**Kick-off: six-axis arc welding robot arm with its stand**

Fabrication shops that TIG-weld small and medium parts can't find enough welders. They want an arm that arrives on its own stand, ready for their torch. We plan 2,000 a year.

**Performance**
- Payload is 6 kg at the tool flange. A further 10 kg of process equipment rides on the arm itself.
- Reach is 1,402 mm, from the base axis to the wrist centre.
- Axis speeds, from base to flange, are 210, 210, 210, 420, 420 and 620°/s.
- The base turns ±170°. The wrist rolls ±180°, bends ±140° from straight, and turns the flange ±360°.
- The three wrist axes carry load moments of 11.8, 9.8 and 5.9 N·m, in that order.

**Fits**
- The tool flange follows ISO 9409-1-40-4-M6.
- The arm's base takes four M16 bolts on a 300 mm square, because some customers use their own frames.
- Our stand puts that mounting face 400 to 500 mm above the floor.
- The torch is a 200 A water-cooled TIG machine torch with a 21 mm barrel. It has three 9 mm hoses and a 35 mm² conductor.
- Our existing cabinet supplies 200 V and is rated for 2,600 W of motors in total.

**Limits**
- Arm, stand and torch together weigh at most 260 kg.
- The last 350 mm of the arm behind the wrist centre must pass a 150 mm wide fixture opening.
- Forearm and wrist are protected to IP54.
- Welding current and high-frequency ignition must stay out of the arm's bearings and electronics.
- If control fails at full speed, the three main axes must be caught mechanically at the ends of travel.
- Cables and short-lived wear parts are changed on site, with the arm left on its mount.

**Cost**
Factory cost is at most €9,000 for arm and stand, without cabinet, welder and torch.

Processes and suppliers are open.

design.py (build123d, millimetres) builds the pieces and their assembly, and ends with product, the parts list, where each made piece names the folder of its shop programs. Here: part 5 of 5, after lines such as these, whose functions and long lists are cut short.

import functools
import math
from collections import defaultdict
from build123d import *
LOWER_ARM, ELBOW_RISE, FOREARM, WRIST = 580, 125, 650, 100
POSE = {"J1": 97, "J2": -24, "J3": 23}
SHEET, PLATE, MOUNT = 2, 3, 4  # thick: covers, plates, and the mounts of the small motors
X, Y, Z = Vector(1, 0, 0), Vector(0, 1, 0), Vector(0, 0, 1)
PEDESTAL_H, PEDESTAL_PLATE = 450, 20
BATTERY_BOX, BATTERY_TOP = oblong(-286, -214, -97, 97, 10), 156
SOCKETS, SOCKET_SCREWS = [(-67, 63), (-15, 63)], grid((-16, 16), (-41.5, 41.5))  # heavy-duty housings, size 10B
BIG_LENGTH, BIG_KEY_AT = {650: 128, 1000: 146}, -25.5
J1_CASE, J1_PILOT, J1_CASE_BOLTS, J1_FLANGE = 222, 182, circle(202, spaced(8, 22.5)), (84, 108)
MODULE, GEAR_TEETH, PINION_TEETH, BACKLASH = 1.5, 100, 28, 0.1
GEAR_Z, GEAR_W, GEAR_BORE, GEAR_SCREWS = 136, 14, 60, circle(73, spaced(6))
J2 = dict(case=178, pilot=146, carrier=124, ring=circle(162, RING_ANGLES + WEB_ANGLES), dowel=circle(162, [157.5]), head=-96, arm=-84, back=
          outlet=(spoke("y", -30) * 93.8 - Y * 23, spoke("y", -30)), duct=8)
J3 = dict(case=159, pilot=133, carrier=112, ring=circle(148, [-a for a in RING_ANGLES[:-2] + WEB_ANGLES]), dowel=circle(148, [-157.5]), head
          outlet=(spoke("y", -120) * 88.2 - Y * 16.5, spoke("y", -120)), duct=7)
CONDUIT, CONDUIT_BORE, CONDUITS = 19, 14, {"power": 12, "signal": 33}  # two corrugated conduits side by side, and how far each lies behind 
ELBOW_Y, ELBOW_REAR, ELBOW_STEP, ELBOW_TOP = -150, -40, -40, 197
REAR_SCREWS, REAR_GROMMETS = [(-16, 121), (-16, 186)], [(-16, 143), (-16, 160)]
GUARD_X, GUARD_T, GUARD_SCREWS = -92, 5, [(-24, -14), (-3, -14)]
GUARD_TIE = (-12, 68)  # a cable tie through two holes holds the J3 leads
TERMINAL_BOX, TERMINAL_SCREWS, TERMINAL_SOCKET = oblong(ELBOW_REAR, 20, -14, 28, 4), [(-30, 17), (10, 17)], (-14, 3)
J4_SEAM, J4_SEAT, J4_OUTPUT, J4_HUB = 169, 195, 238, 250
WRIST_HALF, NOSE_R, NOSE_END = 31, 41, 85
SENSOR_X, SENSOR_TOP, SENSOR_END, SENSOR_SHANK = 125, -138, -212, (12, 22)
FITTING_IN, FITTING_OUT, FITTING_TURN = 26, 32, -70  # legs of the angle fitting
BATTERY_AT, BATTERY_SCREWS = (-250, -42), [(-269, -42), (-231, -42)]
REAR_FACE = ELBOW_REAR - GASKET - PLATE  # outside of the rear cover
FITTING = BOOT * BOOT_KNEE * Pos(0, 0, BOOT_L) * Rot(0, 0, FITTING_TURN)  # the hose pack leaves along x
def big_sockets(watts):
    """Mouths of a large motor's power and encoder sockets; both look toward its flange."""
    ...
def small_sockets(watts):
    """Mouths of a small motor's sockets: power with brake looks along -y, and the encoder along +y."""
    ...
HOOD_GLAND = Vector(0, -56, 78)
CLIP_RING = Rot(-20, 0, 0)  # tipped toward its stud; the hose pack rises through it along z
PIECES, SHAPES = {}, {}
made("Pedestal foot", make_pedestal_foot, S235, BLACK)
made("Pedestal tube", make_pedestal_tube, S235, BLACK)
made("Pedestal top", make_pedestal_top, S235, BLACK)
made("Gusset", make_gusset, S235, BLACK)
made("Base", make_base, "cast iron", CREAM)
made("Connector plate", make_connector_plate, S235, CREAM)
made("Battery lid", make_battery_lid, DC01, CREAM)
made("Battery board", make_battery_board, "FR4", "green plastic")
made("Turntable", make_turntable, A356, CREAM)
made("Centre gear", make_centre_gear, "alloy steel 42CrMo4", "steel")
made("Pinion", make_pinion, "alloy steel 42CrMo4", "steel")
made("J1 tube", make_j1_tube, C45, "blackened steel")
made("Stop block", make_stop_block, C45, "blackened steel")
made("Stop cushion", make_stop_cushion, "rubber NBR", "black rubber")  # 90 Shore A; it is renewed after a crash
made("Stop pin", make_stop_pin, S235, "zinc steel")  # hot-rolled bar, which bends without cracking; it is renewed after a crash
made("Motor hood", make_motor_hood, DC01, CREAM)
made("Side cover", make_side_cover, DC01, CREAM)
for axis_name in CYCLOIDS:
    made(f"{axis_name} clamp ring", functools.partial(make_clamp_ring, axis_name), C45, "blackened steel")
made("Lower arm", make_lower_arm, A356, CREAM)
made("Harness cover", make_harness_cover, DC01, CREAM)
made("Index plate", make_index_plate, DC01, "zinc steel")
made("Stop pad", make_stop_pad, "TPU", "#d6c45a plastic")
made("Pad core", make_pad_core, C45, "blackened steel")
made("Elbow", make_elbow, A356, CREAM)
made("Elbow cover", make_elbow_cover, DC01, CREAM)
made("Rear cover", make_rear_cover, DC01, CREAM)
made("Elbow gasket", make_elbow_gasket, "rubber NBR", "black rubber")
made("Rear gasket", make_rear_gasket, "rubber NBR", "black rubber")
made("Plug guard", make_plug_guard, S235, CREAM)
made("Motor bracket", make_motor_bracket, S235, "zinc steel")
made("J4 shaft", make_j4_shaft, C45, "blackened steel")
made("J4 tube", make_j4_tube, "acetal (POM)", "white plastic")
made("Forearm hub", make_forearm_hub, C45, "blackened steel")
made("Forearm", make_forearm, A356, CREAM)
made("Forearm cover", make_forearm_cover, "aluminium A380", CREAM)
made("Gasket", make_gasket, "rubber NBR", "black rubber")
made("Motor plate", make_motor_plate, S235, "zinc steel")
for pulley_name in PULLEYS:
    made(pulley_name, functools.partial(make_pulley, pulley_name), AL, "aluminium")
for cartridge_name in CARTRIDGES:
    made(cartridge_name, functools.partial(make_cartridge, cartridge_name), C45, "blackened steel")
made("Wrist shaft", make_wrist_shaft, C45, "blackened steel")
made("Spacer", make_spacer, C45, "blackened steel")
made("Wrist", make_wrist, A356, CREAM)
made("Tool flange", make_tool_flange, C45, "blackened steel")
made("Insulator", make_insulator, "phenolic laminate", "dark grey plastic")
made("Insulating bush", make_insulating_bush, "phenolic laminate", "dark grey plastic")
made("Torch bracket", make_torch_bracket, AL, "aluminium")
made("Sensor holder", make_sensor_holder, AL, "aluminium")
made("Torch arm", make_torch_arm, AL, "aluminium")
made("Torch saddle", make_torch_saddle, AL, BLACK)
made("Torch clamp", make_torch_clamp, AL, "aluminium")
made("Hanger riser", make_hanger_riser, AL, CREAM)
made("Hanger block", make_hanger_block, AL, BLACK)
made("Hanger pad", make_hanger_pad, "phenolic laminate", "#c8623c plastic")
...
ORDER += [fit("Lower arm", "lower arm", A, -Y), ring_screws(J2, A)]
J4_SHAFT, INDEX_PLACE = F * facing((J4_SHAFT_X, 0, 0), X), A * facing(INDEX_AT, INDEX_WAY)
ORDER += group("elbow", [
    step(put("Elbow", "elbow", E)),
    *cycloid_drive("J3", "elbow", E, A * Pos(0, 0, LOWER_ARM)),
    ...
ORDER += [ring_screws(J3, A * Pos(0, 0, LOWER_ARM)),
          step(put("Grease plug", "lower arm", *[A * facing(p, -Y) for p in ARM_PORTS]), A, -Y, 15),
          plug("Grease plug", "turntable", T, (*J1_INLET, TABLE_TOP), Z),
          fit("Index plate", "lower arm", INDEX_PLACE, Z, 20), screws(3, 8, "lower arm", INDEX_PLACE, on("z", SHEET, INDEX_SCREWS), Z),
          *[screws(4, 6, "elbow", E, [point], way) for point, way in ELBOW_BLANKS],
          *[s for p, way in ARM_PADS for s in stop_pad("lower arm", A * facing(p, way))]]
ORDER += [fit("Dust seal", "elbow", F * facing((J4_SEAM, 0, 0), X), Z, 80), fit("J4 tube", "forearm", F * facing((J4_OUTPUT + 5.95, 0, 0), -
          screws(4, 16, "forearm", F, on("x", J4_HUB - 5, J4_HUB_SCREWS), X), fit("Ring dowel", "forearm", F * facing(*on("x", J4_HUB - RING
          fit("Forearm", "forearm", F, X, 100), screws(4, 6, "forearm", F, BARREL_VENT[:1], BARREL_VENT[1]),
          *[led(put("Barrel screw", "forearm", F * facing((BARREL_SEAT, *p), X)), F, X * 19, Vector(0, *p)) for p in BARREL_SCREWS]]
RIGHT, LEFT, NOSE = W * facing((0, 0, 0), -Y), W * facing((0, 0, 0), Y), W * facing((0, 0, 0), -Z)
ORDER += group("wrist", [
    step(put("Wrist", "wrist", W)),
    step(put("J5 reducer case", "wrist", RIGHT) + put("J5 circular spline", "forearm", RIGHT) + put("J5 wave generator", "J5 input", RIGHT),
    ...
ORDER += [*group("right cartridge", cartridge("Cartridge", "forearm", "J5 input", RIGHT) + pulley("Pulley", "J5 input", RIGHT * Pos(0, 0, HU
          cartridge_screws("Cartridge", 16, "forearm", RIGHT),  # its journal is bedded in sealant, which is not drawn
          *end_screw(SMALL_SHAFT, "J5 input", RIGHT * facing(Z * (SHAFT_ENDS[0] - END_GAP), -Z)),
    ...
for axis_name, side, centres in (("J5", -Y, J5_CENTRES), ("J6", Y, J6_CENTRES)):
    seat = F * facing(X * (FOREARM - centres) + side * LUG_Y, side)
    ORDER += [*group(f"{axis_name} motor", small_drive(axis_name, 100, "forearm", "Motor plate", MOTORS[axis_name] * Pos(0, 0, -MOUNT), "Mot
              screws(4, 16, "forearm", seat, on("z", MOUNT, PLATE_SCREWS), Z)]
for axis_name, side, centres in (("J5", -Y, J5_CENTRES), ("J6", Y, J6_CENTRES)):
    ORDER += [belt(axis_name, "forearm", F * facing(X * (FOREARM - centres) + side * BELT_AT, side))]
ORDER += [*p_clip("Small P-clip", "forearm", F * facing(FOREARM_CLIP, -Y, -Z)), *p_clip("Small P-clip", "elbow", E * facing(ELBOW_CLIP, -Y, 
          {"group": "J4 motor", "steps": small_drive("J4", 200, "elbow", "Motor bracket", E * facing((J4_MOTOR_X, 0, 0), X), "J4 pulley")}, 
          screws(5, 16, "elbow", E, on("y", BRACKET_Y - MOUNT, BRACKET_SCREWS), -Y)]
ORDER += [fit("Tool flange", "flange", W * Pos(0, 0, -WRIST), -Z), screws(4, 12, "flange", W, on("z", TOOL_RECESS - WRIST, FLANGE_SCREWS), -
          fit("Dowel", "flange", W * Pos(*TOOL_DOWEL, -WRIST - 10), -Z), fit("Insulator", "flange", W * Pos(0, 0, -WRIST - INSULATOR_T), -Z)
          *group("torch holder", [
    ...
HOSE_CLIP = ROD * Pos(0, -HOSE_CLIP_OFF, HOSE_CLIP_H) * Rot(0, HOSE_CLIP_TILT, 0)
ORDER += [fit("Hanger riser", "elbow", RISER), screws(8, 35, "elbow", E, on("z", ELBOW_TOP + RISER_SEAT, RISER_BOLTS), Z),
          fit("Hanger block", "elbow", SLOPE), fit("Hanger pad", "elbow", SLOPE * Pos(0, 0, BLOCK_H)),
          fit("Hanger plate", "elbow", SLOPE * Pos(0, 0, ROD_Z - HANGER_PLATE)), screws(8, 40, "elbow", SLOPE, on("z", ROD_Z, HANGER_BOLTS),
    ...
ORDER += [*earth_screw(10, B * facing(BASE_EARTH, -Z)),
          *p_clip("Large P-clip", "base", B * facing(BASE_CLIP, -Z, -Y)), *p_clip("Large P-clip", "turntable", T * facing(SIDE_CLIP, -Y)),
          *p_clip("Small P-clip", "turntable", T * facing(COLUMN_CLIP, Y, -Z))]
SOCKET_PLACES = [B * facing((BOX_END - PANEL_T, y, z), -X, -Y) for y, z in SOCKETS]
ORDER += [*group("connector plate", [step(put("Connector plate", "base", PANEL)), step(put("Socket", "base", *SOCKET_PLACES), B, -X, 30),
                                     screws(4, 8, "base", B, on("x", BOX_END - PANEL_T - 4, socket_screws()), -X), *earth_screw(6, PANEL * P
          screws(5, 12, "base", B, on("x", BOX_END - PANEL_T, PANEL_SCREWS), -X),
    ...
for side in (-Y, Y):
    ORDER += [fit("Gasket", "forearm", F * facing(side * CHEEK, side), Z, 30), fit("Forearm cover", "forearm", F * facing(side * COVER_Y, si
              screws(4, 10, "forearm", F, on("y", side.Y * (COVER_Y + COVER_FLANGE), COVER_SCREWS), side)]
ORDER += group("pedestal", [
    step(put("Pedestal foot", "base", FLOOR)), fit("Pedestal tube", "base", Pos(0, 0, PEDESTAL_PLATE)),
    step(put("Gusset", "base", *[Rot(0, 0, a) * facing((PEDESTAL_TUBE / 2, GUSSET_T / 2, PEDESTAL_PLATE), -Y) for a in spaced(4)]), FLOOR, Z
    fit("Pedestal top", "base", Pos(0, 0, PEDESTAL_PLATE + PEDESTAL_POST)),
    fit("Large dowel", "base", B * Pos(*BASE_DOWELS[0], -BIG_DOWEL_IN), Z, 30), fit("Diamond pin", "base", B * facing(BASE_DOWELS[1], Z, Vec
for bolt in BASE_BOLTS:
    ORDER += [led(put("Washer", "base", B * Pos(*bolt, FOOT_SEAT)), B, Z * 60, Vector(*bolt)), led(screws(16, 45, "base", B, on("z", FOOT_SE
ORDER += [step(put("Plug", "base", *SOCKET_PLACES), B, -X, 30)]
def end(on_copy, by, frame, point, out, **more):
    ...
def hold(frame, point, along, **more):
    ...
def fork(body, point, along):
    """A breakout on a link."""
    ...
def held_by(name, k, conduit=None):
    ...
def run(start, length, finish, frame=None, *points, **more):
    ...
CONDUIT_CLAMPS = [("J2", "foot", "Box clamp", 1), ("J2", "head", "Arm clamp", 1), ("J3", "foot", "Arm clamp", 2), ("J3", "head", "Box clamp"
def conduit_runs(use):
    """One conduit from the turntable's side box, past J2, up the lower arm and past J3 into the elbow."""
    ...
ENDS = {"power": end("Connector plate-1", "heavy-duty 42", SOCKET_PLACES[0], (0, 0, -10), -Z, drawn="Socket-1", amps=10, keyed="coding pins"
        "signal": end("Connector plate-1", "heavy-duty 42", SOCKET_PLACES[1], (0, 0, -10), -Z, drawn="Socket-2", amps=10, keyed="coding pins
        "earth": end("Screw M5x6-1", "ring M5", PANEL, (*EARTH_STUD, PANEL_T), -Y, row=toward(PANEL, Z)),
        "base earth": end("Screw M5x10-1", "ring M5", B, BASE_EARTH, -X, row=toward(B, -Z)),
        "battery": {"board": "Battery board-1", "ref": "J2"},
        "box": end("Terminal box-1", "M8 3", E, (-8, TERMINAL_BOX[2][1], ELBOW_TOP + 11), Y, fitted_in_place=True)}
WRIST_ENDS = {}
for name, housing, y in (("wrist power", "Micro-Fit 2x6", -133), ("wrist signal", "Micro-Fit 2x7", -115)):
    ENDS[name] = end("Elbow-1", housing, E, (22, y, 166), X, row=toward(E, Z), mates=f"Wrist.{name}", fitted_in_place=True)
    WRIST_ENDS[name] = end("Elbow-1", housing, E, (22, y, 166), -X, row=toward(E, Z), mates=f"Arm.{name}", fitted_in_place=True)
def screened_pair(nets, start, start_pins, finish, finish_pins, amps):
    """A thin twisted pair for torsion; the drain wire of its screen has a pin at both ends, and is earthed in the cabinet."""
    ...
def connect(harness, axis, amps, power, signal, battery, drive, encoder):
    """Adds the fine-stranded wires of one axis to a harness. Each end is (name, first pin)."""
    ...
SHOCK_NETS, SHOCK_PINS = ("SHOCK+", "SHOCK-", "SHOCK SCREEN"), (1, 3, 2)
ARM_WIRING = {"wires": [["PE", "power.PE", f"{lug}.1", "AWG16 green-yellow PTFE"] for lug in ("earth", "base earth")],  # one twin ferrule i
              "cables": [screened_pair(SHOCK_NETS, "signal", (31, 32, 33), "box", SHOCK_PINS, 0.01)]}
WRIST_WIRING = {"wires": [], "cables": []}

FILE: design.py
for k, (axis_name, watts, number, amps) in enumerate((("J1", 650, 1, 4), ("J2", 1000, 1, 5.6), ("J3", 650, 2, 4), ("J4", 200, 1, 1.6), ("J5", 100, 1, 1.1), ("J6", 100, 2, 1.1))):
    large, in_wrist = watts in BIG_LENGTH, k >= 4
    sources, loads = [("power", 6 * k + 1), ("signal", 5 * k + 1), ("battery", 2 * k + 1)], [(f"{axis_name} motor", 1), (f"{axis_name} encoder", 1)]
    sockets = zip(("M17 6", "M12 8"), big_sockets(watts), (-Z, -Z)) if large else zip(("Micro-Fit 2x3", "JST PH 7"), small_sockets(watts), (-Y, Y))
    for (name, _), part_name, (housing, mouth, out) in zip(loads, ("brake", "encoder"), sockets):
        (WRIST_ENDS if in_wrist else ENDS)[name] = end(f"Servo {watts} W {part_name}-{number}", housing, MOTORS[axis_name], mouth, out, row=toward(MOTORS[axis_name], Y if large else Z), keyed="axis label", fitted_in_place=large)
    if in_wrist:
        pairs = [("wrist power", 6 * (k - 4) + 1), ("wrist signal", 7 * (k - 4) + 1), ("wrist signal", 7 * (k - 4) + 6)]
        connect(WRIST_WIRING, axis_name, amps, *pairs, *loads)
        loads = pairs[:2]
    connect(ARM_WIRING, axis_name, amps, *sources, *loads)

# Through J1 and J4 the wires lie loose and greased, with no braid, so that each twists by itself; the thickest, a 2.4 mm pair, bears 750 degrees a metre.
# Their clips are closed with the axis at zero. J1 winds and unwinds a spare loop in the base's cellar: 170 degrees on 740 mm. J4 has 180 degrees on 330 mm.
HARNESSES = [
    {"name": "Arm", "after": "Terminal box-1", "ends": ENDS, **ARM_WIRING,
     "holds": {"box fork": fork("base", (-185, 0, 28), X), "J1 foot": held_by("Large P-clip", 1), "J1 head": held_by("Large P-clip", 2), "side fork": fork("turntable", (-14, -136, 196), (1, 0, -0.3)),
               "J1 fork": fork("turntable", (-42, -74, 198), -X), "column": held_by("Small P-clip", 3), "J2 fork": fork("turntable", (112, 34, 304), (1, 1, 1.3)),
               **{f"{axis} {use} {which}": held_by(clamp, k, use) for use in CONDUITS for axis, which, clamp, k in CONDUIT_CLAMPS},
               "elbow fork": fork("elbow", (0, -114, 143), (-1, 0.3, 0)),
               **{f"{use} outlet": hold(E, (REAR_FACE + PLATE / 2, *p), -X, by=f"Grommet-{k}", after=f"Grommet-{k}") for k, (use, p) in enumerate(zip(CONDUITS, REAR_GROMMETS), 1)},
               **{f"{use} tie": hold(E, (GUARD_X + 2.8, GUARD_TIE[0] + aside, GUARD_TIE[1]), -Z, tie="Plug guard-1", after="Plug guard-1") for use, aside in zip(CONDUITS, (2.8, -2.8))}},
     "runs": [run("power", 135, "box fork", B, (-240, -35, 45), cover="ties"), run("signal", 118, "box fork", B, (-240, -5, 45), cover="braid"),
              run("battery", 145, "box fork", B, (-235, 20, 70), cover="ties"), run("earth", 165, "power", B, (-280, 34, 48), (-250, 0, 76), (-252, -50, 76)), run("box fork", 72, "base earth"),
              run("box fork", 71, "J1 foot"),
              run("J1 foot", 740, "J1 head", B, (-72, -24, 18), (-32, -66, 15), (28, -68, 15), (68, -22, 15), (58, 32, 15), (18, 42, 15), (0, 14, 24), (0, 0, 60), (0, 0, 200), (16, 4, 252), (89, 15, 272), (127, 2, 268)),
              run("J1 head", 45, "side fork"),
              run("side fork", 105, "J1 fork", T, (8, -115, 192), (-4, -80, 196), cover="sleeve"), run("J1 fork", 52, "J1 motor", cover="sleeve"),
              run("J1 fork", 125, "J1 encoder", T, (-100, -76, 190), (-124, -73, 222), cover="braid"),
              run("side fork", 208, "column", T, (20, -115, 194), (26, -60, 215), (36, -20, 243), cover="sleeve"), run("column", 92, "J2 fork", cover="sleeve"),
              run("J2 fork", 80, "J2 motor", cover="sleeve"), run("J2 fork", 128, "J2 encoder", cover="braid"),
              *conduit_runs("power"), *conduit_runs("signal"),
              run("J3 power head", 132, "J4 motor", E, (58, -120, 140), (48, -100, 168), (28, -94, 170)), run("J3 power head", 100, "wrist power", E, (62, -135, 146)),
              run("J3 power head", 222, "power outlet", E, (40, -136, 128), (10, -132, 146), (-22, -112, 148), (-26, -85, 146), (-20, -52, 148), (-18, -28, 146), (-30, -17, 143), cover="sleeve"),
              run("power outlet", 102, "power tie", E, (-68, -14, 128), (-84, -10, 95), cover="sleeve"), run("power tie", 96, "J3 motor", E, (-86, 12, 38), cover="sleeve"),
              run("J3 signal head", 80, "elbow fork", E, (42, -116, 126), (26, -116, 142)), run("J3 signal head", 105, "wrist signal", E, (66, -114, 146)),
              run("elbow fork", 90, "J4 encoder", E, (-20, -104, 138), (-12, -95, 122)),
              run("elbow fork", 135, "signal outlet", E, (-20, -90, 152), (-16, -55, 162), (-18, -30, 162), (-30, -17, 160), cover="braid"),
              run("signal outlet", 118, "signal tie", E, (-72, -17, 142), (-87, -16, 100), cover="braid"),
              run("signal tie", 165, "J3 encoder", E, (-88, -8, 35), (-86, 22, 0), (-76, 50, -28), cover="braid"),
              run("signal outlet", 155, "box", E, (-58, 0, 164), (-28, 46, 176), (-10, 78, 194), cover="sleeve")]},
    {"name": "Wrist", "after": "J6 belt-1", "ends": WRIST_ENDS, **WRIST_WIRING,
     "holds": {"plug fork": fork("elbow", (-38, -92, 164), (0, 1, -0.3)), "J4 foot": held_by("Small P-clip", 2), "J4 head": held_by("Small P-clip", 1)},
     "runs": [run("wrist power", 75, "plug fork"), run("wrist signal", 62, "plug fork"),
              run("plug fork", 128, "J4 foot", E, (-21, -48, 138), (-12, -14, 127), cover="braid"),
              run("J4 foot", 330, "J4 head", F, (70, 12, -22), (125, 0, 0), (245, 0, 0)),
              run("J4 head", 140, "J6 motor", F, (343, -4, 20), (362, -10, 35), (404, -12, 35), cover="sleeve"),
              run("J4 head", 148, "J6 encoder", F, (342, -4, -18), (362, -14, -35), (400, -24, -35), cover="braid"),
              run("J4 head", 160, "J5 motor", F, (343, 2, 20), (362, 4, 35), (420, 8, 35), cover="sleeve"),
              run("J4 head", 178, "J5 encoder", F, (342, 0, -18), (362, 2, -35), (420, 10, -35), (438, 22, -24), cover="braid")]},
    {"name": "Battery lead", "after": "Battery-1",
     "ends": {"pack": end("Battery-1", "lead", B, (BATTERY_AT[0], BATTERY_AT[1] + 28, BATTERY_TOP - 14), Y, row=toward(B, X)), "board": {"board": "Battery board-1", "ref": "J1"}},
     "runs": [run("pack", 50, "board", B, (-255, 6, 126))], "wires": [["CELL+", "pack.1", "board.1", "AWG26 red", 0.001], ["BAT-", "pack.2", "board.2", "AWG26 black", 0.001]]},
    {"name": "Hose pack",
     "ends": {"torch": end("Torch union-1", "fitting", W * FITTING, X * FITTING_OUT, X, fitted_in_place=True), "welder": {"by": "open", "body": "elbow", "at": at(E, -645, -500, -395), "out": toward(E, Vector(7, 4, 4).normalized())},
              "sensor": end("Shock sensor-1", "M8 3", W, (SENSOR_X, 0, SENSOR_TOP), Z), "box": end("Terminal box-1", "M8 3", E, (*TERMINAL_SOCKET, ELBOW_TOP + 27), Z)},
     "holds": {"hanger": hold(HOSE_CLIP * CLIP_RING, (0, 0, 0), Z, by="Hanger clip-1"), "lead fork": fork("elbow", (0, -12, 595), (-2, 0, 3)),
               "torch fork": hold(W * FITTING, X * (FITTING_OUT + 20), X, body="flange")},
     "runs": [run("welder", 1260, "hanger", E, (-545, -450, -355), (-430, -380, -255), (-320, -300, -90), (-180, -200, 160), (-50, -95, 350), cover="sleeve"),
              # The loop behind the boom is the wrist's reserve, which feeds out through the guide
              run("hanger", 140, "lead fork", cover="sleeve"),
              run("lead fork", 1610, "torch fork", E, (-70, 5, 680), (-90, -20, 780), (-20, -50, 840), (50, -60, 770), (92, -62, 625), (175, -62, 505), (261, -62, 452),
                  (328, -63, 410), (405, -68, 333), (475, -76, 242), (536, -85, 150), (598, -88, 72), (670, -80, 15), (725, -72, -22), cover="sleeve"),
              run("torch fork", 20, "torch", cover="sleeve"), run("torch fork", 170, "sensor", W, (148, -64, -150), (155, -42, -110), (140, -14, -88)),
              run("lead fork", 355, "box", E, (-40, 0, 530), (-54, 2, 480), (-34, 3, 350))],
     "wires": [["WELD", "welder.1", "torch.1", "35 mm2 black silicone", 155]],  # 200 A at 60% duty
     "cables": [*[{"kind": "black PU hose 9x6", "d": 9, "from": "welder", "to": "torch"} for use in ("argon", "water in", "water out")],
                {**screened_pair(SHOCK_NETS, "box", SHOCK_PINS, "sensor", SHOCK_PINS, 0.01), "d": 4}]},
    *[{"name": name, "ends": {"robot": end(f"Socket-{k}", "heavy-duty 42", place, HOOD_GLAND, -Y, drawn=f"Plug-{k}", amps=10, keyed="coding pins"),
                              "cabinet": {"by": "open", "at": at(place, 30 + 25 * k, 12 - PEDESTAL_H - SOCKETS[0][1], 345), "out": toward(place, -Z)}},
       "runs": [run("robot", 660, "cabinet", place, (15 + 20 * k, -330, 85), (25 + 25 * k, -450, 135))], "cables": [{"kind": kind, "d": d, "from": "cabinet", "to": "robot", "amps": amps}]}
      for k, (place, (name, kind, d, amps)) in enumerate(zip(SOCKET_PLACES, (("Motor cable", "ready-made motor cable", 19, 5.6), ("Signal cable", "ready-made screened encoder cable", 14, 0.1))), 1)],
]


# ---------------------------------------------------------------- assembly
def copies(name):
    return [place * SHAPES[name]() for place in PLACES[name]]


def threads(name):
    """The threads of a piece, in its own coordinates."""
    tapped = [{"male": False, "d": c["d"], "pitch": c["pitch"], "from": list(p), "to": list(Vector(p) - Vector(c["way"]) * c["depth"])} for c in SHAPES[name]().cuts if c["kind"] == "tap" for p in c["at"]]
    return {"threads": listed} if (listed := PIECES[name].get("threads", []) + tapped) else {}

def hinge(name, on_body, moves, frame, way, ends=None):
    return {"name": name, "type": "hinge", "on": on_body, "moves": moves, "at": at(frame, 0, 0, 0), "axis": toward(frame, way), **({"range": [e - POSE.get(name, 0) for e in ends]} if ends else {})}


if __name__ == "__main__":
    assembly = Compound(children=[
        *copies("Base"),  # Base
        *copies("Turntable"),  # Turntable
        *copies("Centre gear"),  # Centre gear
        *copies("J1 tube"),  # J1 tube
        *copies("Stop block"),  # Stop block
        *copies("Stop cushion"),  # Stop cushion
        *copies("Stop pin"),  # Stop pin
        *copies("Pinion"),  # Pinion
        *copies("J2 clamp ring"),  # J2 clamp ring
        *copies("J3 clamp ring"),  # J3 clamp ring
        *copies("Lower arm"),  # Lower arm
        *copies("Elbow"),  # Elbow
        *copies("J4 shaft"),  # J4 shaft
        *copies("Motor bracket"),  # Motor bracket
        *copies("Pulley"),  # Pulley
        *copies("Motor pulley"),  # Motor pulley
        *copies("J4 pulley"),  # J4 pulley
        *copies("Index plate"),  # Index plate
        *copies("Pad core"),  # Pad core
        *copies("Stop pad"),  # Stop pad
        *copies("J4 tube"),  # J4 tube
        *copies("Forearm hub"),  # Forearm hub
        *copies("Forearm"),  # Forearm
        *copies("Wrist"),  # Wrist
        *copies("Cartridge"),  # Cartridge
        *copies("Nose cartridge"),  # Nose cartridge
        *copies("Wrist shaft"),  # Wrist shaft
        *copies("Spacer"),  # Spacer
        *copies("Trunnion"),  # Trunnion
        *copies("Motor plate"),  # Motor plate
        *copies("Tool flange"),  # Tool flange
        *copies("Insulator"),  # Insulator
        *copies("Sensor holder"),  # Sensor holder
        *copies("Torch bracket"),  # Torch bracket
        *copies("Torch arm"),  # Torch arm
        *copies("Torch saddle"),  # Torch saddle
        *copies("Torch clamp"),  # Torch clamp
        *copies("Insulating bush"),  # Insulating bush
        *copies("Hanger riser"),  # Hanger riser
        *copies("Hanger block"),  # Hanger block
        *copies("Hanger pad"),  # Hanger pad
        *copies("Hanger plate"),  # Hanger plate
        *copies("Hanger rod"),  # Hanger rod
        *copies("Hose guide"),  # Hose guide
        *copies("Connector plate"),  # Connector plate
        *copies("Battery lid"),  # Battery lid
        *copies("Battery board"),  # Battery board
        *copies("Motor hood"),  # Motor hood
        *copies("Side cover"),  # Side cover
        *copies("Harness cover"),  # Harness cover
        *copies("Rear cover"),  # Rear cover
        *copies("Elbow cover"),  # Elbow cover
        *copies("Plug guard"),  # Plug guard
        *copies("Gasket"),  # Gasket
        *copies("Elbow gasket"),  # Elbow gasket
        *copies("Rear gasket"),  # Rear gasket
        *copies("Forearm cover"),  # Forearm cover
        *copies("Pedestal foot"),  # Pedestal foot
        *copies("Pedestal tube"),  # Pedestal tube
        *copies("Gusset"),  # Gusset
        *copies("Pedestal top"),  # Pedestal top
        *copies("O-ring 8x2"),  # O-ring 8x2
        *copies("Grease plug"),  # Grease plug
        *copies("Well plug"),  # Well plug
        *copies("J1 seal"),  # J1 seal
        *copies("J1 reducer carrier"),  # J1 reducer carrier
        *copies("J1 reducer case"),  # J1 reducer case
        *copies("J1 reducer input"),  # J1 reducer input
        *copies("O-ring 178x2"),  # O-ring 178x2
        *copies("O-ring 41x2"),  # O-ring 41x2
        *copies("Large dowel"),  # Large dowel
        *copies("Diamond pin"),  # Diamond pin
        *copies("End washer"),  # End washer
        *copies("Small end washer"),  # Small end washer
        *copies("J4 end washer"),  # J4 end washer
        *copies("Servo 650 W stator"),  # Servo 650 W stator
        *copies("Servo 650 W brake"),  # Servo 650 W brake
        *copies("Servo 650 W encoder"),  # Servo 650 W encoder
        *copies("Servo 650 W rotor"),  # Servo 650 W rotor
        *copies("O-ring 106x2"),  # O-ring 106x2
        *copies("Key"),  # Key
        *copies("Small key"),  # Small key
        *copies("J4 key"),  # J4 key
        *copies("J2 reducer carrier"),  # J2 reducer carrier
        *copies("J2 reducer case"),  # J2 reducer case
        *copies("O-ring 56x2"),  # O-ring 56x2
        *copies("O-ring 142x2"),  # O-ring 142x2
        *copies("Ring dowel"),  # Ring dowel
        *copies("Carrier dowel"),  # Carrier dowel
        *copies("Ring screw"),  # Ring screw
        *copies("Barrel screw"),  # Barrel screw
        *copies("J2 reducer input"),  # J2 reducer input
        *copies("Lip seal"),  # Lip seal
        *copies("Servo 1000 W stator"),  # Servo 1000 W stator
        *copies("Servo 1000 W brake"),  # Servo 1000 W brake
        *copies("Servo 1000 W encoder"),  # Servo 1000 W encoder
        *copies("Servo 1000 W rotor"),  # Servo 1000 W rotor
        *copies("J3 reducer carrier"),  # J3 reducer carrier
        *copies("J3 reducer case"),  # J3 reducer case
        *copies("O-ring 129x2"),  # O-ring 129x2
        *copies("J3 reducer input"),  # J3 reducer input
        *copies("J4 reducer case"),  # J4 reducer case
        *copies("J4 reducer output"),  # J4 reducer output
        *copies("J4 wave generator"),  # J4 wave generator
        *copies("Bearing 6809 inner"),  # Bearing 6809 inner
        *copies("Bearing 6809 outer"),  # Bearing 6809 outer
        *copies("J4 belt"),  # J4 belt
        *copies("Servo 200 W stator"),  # Servo 200 W stator
        *copies("Servo 200 W brake"),  # Servo 200 W brake
        *copies("Servo 200 W encoder"),  # Servo 200 W encoder
        *copies("Servo 200 W rotor"),  # Servo 200 W rotor
        *copies("Servo 100 W stator"),  # Servo 100 W stator
        *copies("Servo 100 W brake"),  # Servo 100 W brake
        *copies("Servo 100 W encoder"),  # Servo 100 W encoder
        *copies("Servo 100 W rotor"),  # Servo 100 W rotor
        *copies("Dust seal"),  # Dust seal
        *copies("Bearing 698 inner"),  # Bearing 698 inner
        *copies("Bearing 698 outer"),  # Bearing 698 outer
        *copies("Shaft seal"),  # Shaft seal
        *copies("Mitre gear"),  # Mitre gear
        *copies("J6 reducer case"),  # J6 reducer case
        *copies("J6 reducer output"),  # J6 reducer output
        *copies("J6 wave generator"),  # J6 wave generator
        *copies("O-ring 58x2"),  # O-ring 58x2
        *copies("J5 reducer case"),  # J5 reducer case
        *copies("J5 circular spline"),  # J5 circular spline
        *copies("J5 wave generator"),  # J5 wave generator
        *copies("J5 seal"),  # J5 seal
        *copies("Bearing 6805 inner"),  # Bearing 6805 inner
        *copies("Bearing 6805 outer"),  # Bearing 6805 outer
        *copies("Trunnion seal"),  # Trunnion seal
        *copies("Wrist plug"),  # Wrist plug
        *copies("J5 belt"),  # J5 belt
        *copies("J6 belt"),  # J6 belt
        *copies("Drive pin"),  # Drive pin
        *copies("Dowel"),  # Dowel
        *copies("Shock sensor"),  # Shock sensor
        *copies("Shock sensor boot"),  # Shock sensor boot
        *copies("Set screw M6x6"),  # Set screw M6x6
        *copies("Set screw M6x12"),  # Set screw M6x12
        *copies("Torch"),  # Torch
        *copies("Torch nozzle"),  # Torch nozzle
        *copies("Torch cup gasket"),  # Torch cup gasket
        *copies("Torch neck"),  # Torch neck
        *copies("Torch boot"),  # Torch boot
        *copies("Torch fitting"),  # Torch fitting
        *copies("Torch union"),  # Torch union
        *copies("Bush washer"),  # Bush washer
        *copies("Lock nut"),  # Lock nut
        *copies("Hanger clip"),  # Hanger clip
        *copies("Guide clamp"),  # Guide clamp
        *copies("Terminal box"),  # Terminal box
        *copies("Terminal box lid"),  # Terminal box lid
        *copies("Earth washer"),  # Earth washer
        *copies("Large P-clip"),  # Large P-clip
        *copies("Small P-clip"),  # Small P-clip
        *copies("Socket"),  # Socket
        *copies("Standoff"),  # Standoff
        *copies("Battery"),  # Battery
        *copies("Box clamp"),  # Box clamp
        *copies("Arm clamp"),  # Arm clamp
        *copies("Grommet"),  # Grommet
        *copies("Blind plug"),  # Blind plug
        *copies("Washer"),  # Washer
        *copies("Plug"),  # Plug
        *copies("Screw M5x25"),  # Screw M5x25
        *copies("Screw M10x40"),  # Screw M10x40
        *copies("Screw M4x10"),  # Screw M4x10
        *copies("Screw M10x20"),  # Screw M10x20
        *copies("Screw M10x35"),  # Screw M10x35
        *copies("Screw M6x20"),  # Screw M6x20
        *copies("Screw M8x25"),  # Screw M8x25
        *copies("Screw M6x80"),  # Screw M6x80
        *copies("Screw M6x25"),  # Screw M6x25
        *copies("Screw M10x45"),  # Screw M10x45
        *copies("Screw M8x35"),  # Screw M8x35
        *copies("Screw M4x30"),  # Screw M4x30
        *copies("Screw M4x12"),  # Screw M4x12
        *copies("Screw M3x8"),  # Screw M3x8
        *copies("Screw M4x6"),  # Screw M4x6
        *copies("Screw M8x16"),  # Screw M8x16
        *copies("Screw M4x16"),  # Screw M4x16
        *copies("Screw M5x16"),  # Screw M5x16
        *copies("Screw M3x16"),  # Screw M3x16
        *copies("Screw M4x40"),  # Screw M4x40
        *copies("Screw M6x40"),  # Screw M6x40
        *copies("Screw M8x40"),  # Screw M8x40
        *copies("Screw M5x10"),  # Screw M5x10
        *copies("Screw M4x8"),  # Screw M4x8
        *copies("Screw M5x6"),  # Screw M5x6
        *copies("Screw M5x12"),  # Screw M5x12
        *copies("Screw M16x45"),  # Screw M16x45
    ])

    product = {
        "name": "Six-axis arc welding robot",
        "yearly": 2000,
        "pieces": {name: {**entry, **threads(name)} for name, entry in PIECES.items()},
        "bodies": BODIES,
        "joins": [
            ["Pedestal tube-1", "Pedestal foot-1", "weld"], ["Pedestal top-1", "Pedestal tube-1", "weld"],  # MAG fillet welds
            *[[f"Gusset-{k}", other, "weld"] for k in range(1, 5) for other in ("Pedestal tube-1", "Pedestal foot-1", "Pedestal top-1")],
            ["Lip seal-1", "Turntable-1", "press"], ["Lip seal-2", "Elbow-1", "press"], ["Dust seal-1", "Elbow-1", "press"], ["Blind plug-1", "Forearm-1", "press"],
            ["Bearing 6809 inner-1", "J4 shaft-1", "press"], ["Bearing 6805 outer-1", "Wrist-1", "press"],
            ["J1 seal-1", "Turntable-1", "press"], ["J5 seal-1", "Wrist-1", "press"], ["Trunnion seal-1", "Wrist-1", "press"],
            *[[f"Shaft seal-{k}", housing, "press"] for k, housing in enumerate(("Cartridge-1", "Nose cartridge-1", "Trunnion-1"), 1)],
            *[[f"Bearing 698 inner-{k}", f"Wrist shaft-{(k + 1) // 2}", "press"] for k in range(1, 7)],
            *[[f"Stop cushion-{k}", "Stop block-1", "glue"] for k in (1, 2)],
            *[[f"Ring dowel-{k}", seat, "press"] for k, seat in enumerate(("J2 reducer case-1", "J3 reducer case-1", "Forearm hub-1"), 1)],
            *[[f"Carrier dowel-{k}", f"J{k + 1} reducer carrier-1", "press"] for k in (1, 2)],
            ["Large dowel-1", "Stop block-1", "press"], ["Large dowel-2", "Pedestal top-1", "press"], ["Diamond pin-1", "Pedestal top-1", "press"],
            ["Dowel-1", "Tool flange-1", "press"], ["Drive pin-1", "J6 reducer output-1", "press"],  # m6 in H7 is a transition fit; each pin is shut in at both ends
            *[[f"Stop pad-{k}", f"Pad core-{k}", "overmould"] for k in range(1, 5)],
            *[[f"Standoff-{k}", "Battery lid-1", "press"] for k in range(1, 5)],  # self-clinching: the sheet flows into a groove under the head
            *[[f"Plug-{k}", f"Socket-{k}", "snap"] for k in (1, 2)],  # each hood is latched by its housing's two levers
            ["Torch-1", "Torch clamp-1", "clamp"], ["Hose guide-1", "Guide clamp-1", "clamp"],
        ],
        "joints": [
            hinge("J1", "base", "turntable", T * Pos(0, 0, J1_FLANGE[1]), Z, (-170, 170)),
            hinge("J2", "turntable", "lower arm", A * Pos(0, J2["back"], 0), Y, (-90, 155)),
            hinge("J3", "lower arm", "elbow", E * Pos(0, J3["back"], 0), Y, (-100, 80)),
            # The wrist's ranges are the bare arm's. The controller keeps this torch off the forearm: J5 stays under 205, and below -25 J6 stays within 100 of a whole turn
            hinge("J4", "elbow", "forearm", F * Pos(J4_SEAT + 10, 0, 0), X, (-180, 180)),
            hinge("J5", "forearm", "wrist", W, -Y, (-50, 230)),
            hinge("J6", "wrist", "flange", NOSE * Pos(0, 0, NOSE_END), Z, (-360, 360)),
            *[hinge(f"{axis} rotor", link, f"{axis} rotor", MOTORS[axis], Z) for axis, link in zip(MOTORS, ("turntable", "turntable", "elbow", "elbow", "forearm", "forearm"))],
            hinge("J1 input", "turntable", "J1 input", T * Pos(0, 0, GEAR_Z), Z),  # it runs in the reducer's carrier; its angle is counted from the turntable
            hinge("J4 input", "elbow", "J4 input", J4_SHAFT, Z),
            hinge("J5 input", "forearm", "J5 input", RIGHT, Z),
            hinge("J6 input", "wrist", "J6 input", NOSE, Z),
            # The cross shaft runs in the forearm's left cartridge, so J5 turns J6 by a fiftieth, which the controller takes off; its angle is counted from the wrist
            hinge("J6 cross shaft", "wrist", "J6 cross shaft", LEFT, Z),
        ],
        "couples": [
            {"follows": "J1 input", "drive": "J1", "ratio": RATIOS["J1"] - 1, "between": ["J1 reducer input-1", "J1 reducer carrier-1"], "unit": True},
            {"follows": "J1 rotor", "drive": "J1 input", "ratio": -GEAR_TEETH / PINION_TEETH, "between": ["Pinion-1", "Centre gear-1"]},
            {"follows": "J2 rotor", "drive": "J2", "ratio": 1 - RATIOS["J2"], "between": ["J2 reducer input-1", "J2 reducer case-1"], "unit": True},
            {"follows": "J3 rotor", "drive": "J3", "ratio": RATIOS["J3"] - 1, "between": ["J3 reducer input-1", "J3 reducer carrier-1"], "unit": True},
            {"follows": "J4 input", "drive": "J4", "ratio": RATIOS["J4"] + 1, "between": ["J4 wave generator-1", "J4 reducer output-1"], "unit": True},
            {"follows": "J4 rotor", "drive": "J4 input", "between": ["J4 pulley-1", "J4 shaft-1"], "belt": "J4 belt-1"},
            {"follows": "J5 input", "drive": "J5", "ratio": -RATIOS["J5"], "between": ["J5 wave generator-1", "J5 reducer case-1"], "unit": True},
            {"follows": "J5 rotor", "drive": "J5 input", "between": ["Motor pulley-1", "Pulley-1"], "belt": "J5 belt-1"},
            {"follows": "J6 input", "drive": "J6", "ratio": -RATIOS["J6"], "between": ["J6 wave generator-1", "J6 reducer output-1"], "unit": True},
            {"follows": "J6 cross shaft", "drive": "J6 input", "ratio": -1, "between": ["Mitre gear-2", "Mitre gear-1"]},
            {"follows": "J6 rotor", "drive": "J6 cross shaft", "between": ["Motor pulley-2", "Pulley-2"], "belt": "J6 belt-1"},
        ],
        # Motors give 3.1, 4.8, 0.64 and 0.32 N m, three times that at peak; cycloidal trains pass 80% of it, the wrist's strain wave trains 65%.
        # The sealed J4 reducer takes 0.56 of the 1 N m at its input just to turn. The J4 and J5 reducers limit those peaks.
        "drives": [
            {"joint": "J1", "by": ["Servo 650 W stator-1", "Servo 650 W rotor-1"], "rated": 275, "peak": 830, "speed": 210, "brake": True},
            {"joint": "J2", "by": ["Servo 1000 W stator-1", "Servo 1000 W rotor-1"], "rated": 460, "peak": 1370, "speed": 210, "brake": True},
            {"joint": "J3", "by": ["Servo 650 W stator-2", "Servo 650 W rotor-2"], "rated": 295, "peak": 890, "speed": 210, "brake": True},
            {"joint": "J4", "by": ["Servo 200 W stator-1", "Servo 200 W rotor-1"], "rated": 21, "peak": 98, "speed": 420, "brake": True},
            {"joint": "J5", "by": ["Servo 100 W stator-1", "Servo 100 W rotor-1"], "rated": 16, "peak": 37, "speed": 420, "brake": True},
            {"joint": "J6", "by": ["Servo 100 W stator-2", "Servo 100 W rotor-2"], "rated": 10, "peak": 30, "speed": 620, "brake": True, "with": "J5"},
        ],
        "tools": [{"on": "Tool flange-1", "at": at(W, 0, 0, -WRIST), "payload_kg": 6}],
        "carries": [{"on": ["Tool flange-1"], "newtons": 59}, {"on": ["Elbow-1"], "newtons": 98}],  # 6 kg at the flange, 10 kg on the feeder pad
        "order": ORDER,
        "harnesses": HARNESSES,
        "show": [{"move": {"J1": -60, "J2": 35, "J3": -20, "J4": 0, "J5": 25, "J6": 0}, "seconds": 1.2},
                 {"move": {"J1": -97, "J2": 50, "J3": -32, "J4": 25, "J5": 40, "J6": 45}, "seconds": 1.5, "steady": True},
                 {"move": {"J1": -135, "J2": 38, "J3": -18, "J4": -25, "J5": 30, "J6": -45}, "seconds": 1.5, "steady": True},
                 {"move": {"J1": -175, "J2": 15, "J3": -25, "J4": 0, "J5": 50, "J6": 0}, "seconds": 1},
                 {"move": {"J1": 0, "J2": 0, "J3": 0, "J4": 0, "J5": 0, "J6": 0}, "seconds": 1.5}],
        "stands": False,
        "mounted": ["Pedestal foot-1"],
        "spec": {"grams": 144000 + 86000,  # the robot, and an estimate for pedestal, torch and hanger
                 "volts": 200, "watts": 2600, "mates": [["Base-1", "holes 300"], ["Tool flange-1", "PCD 40"]]},
    }
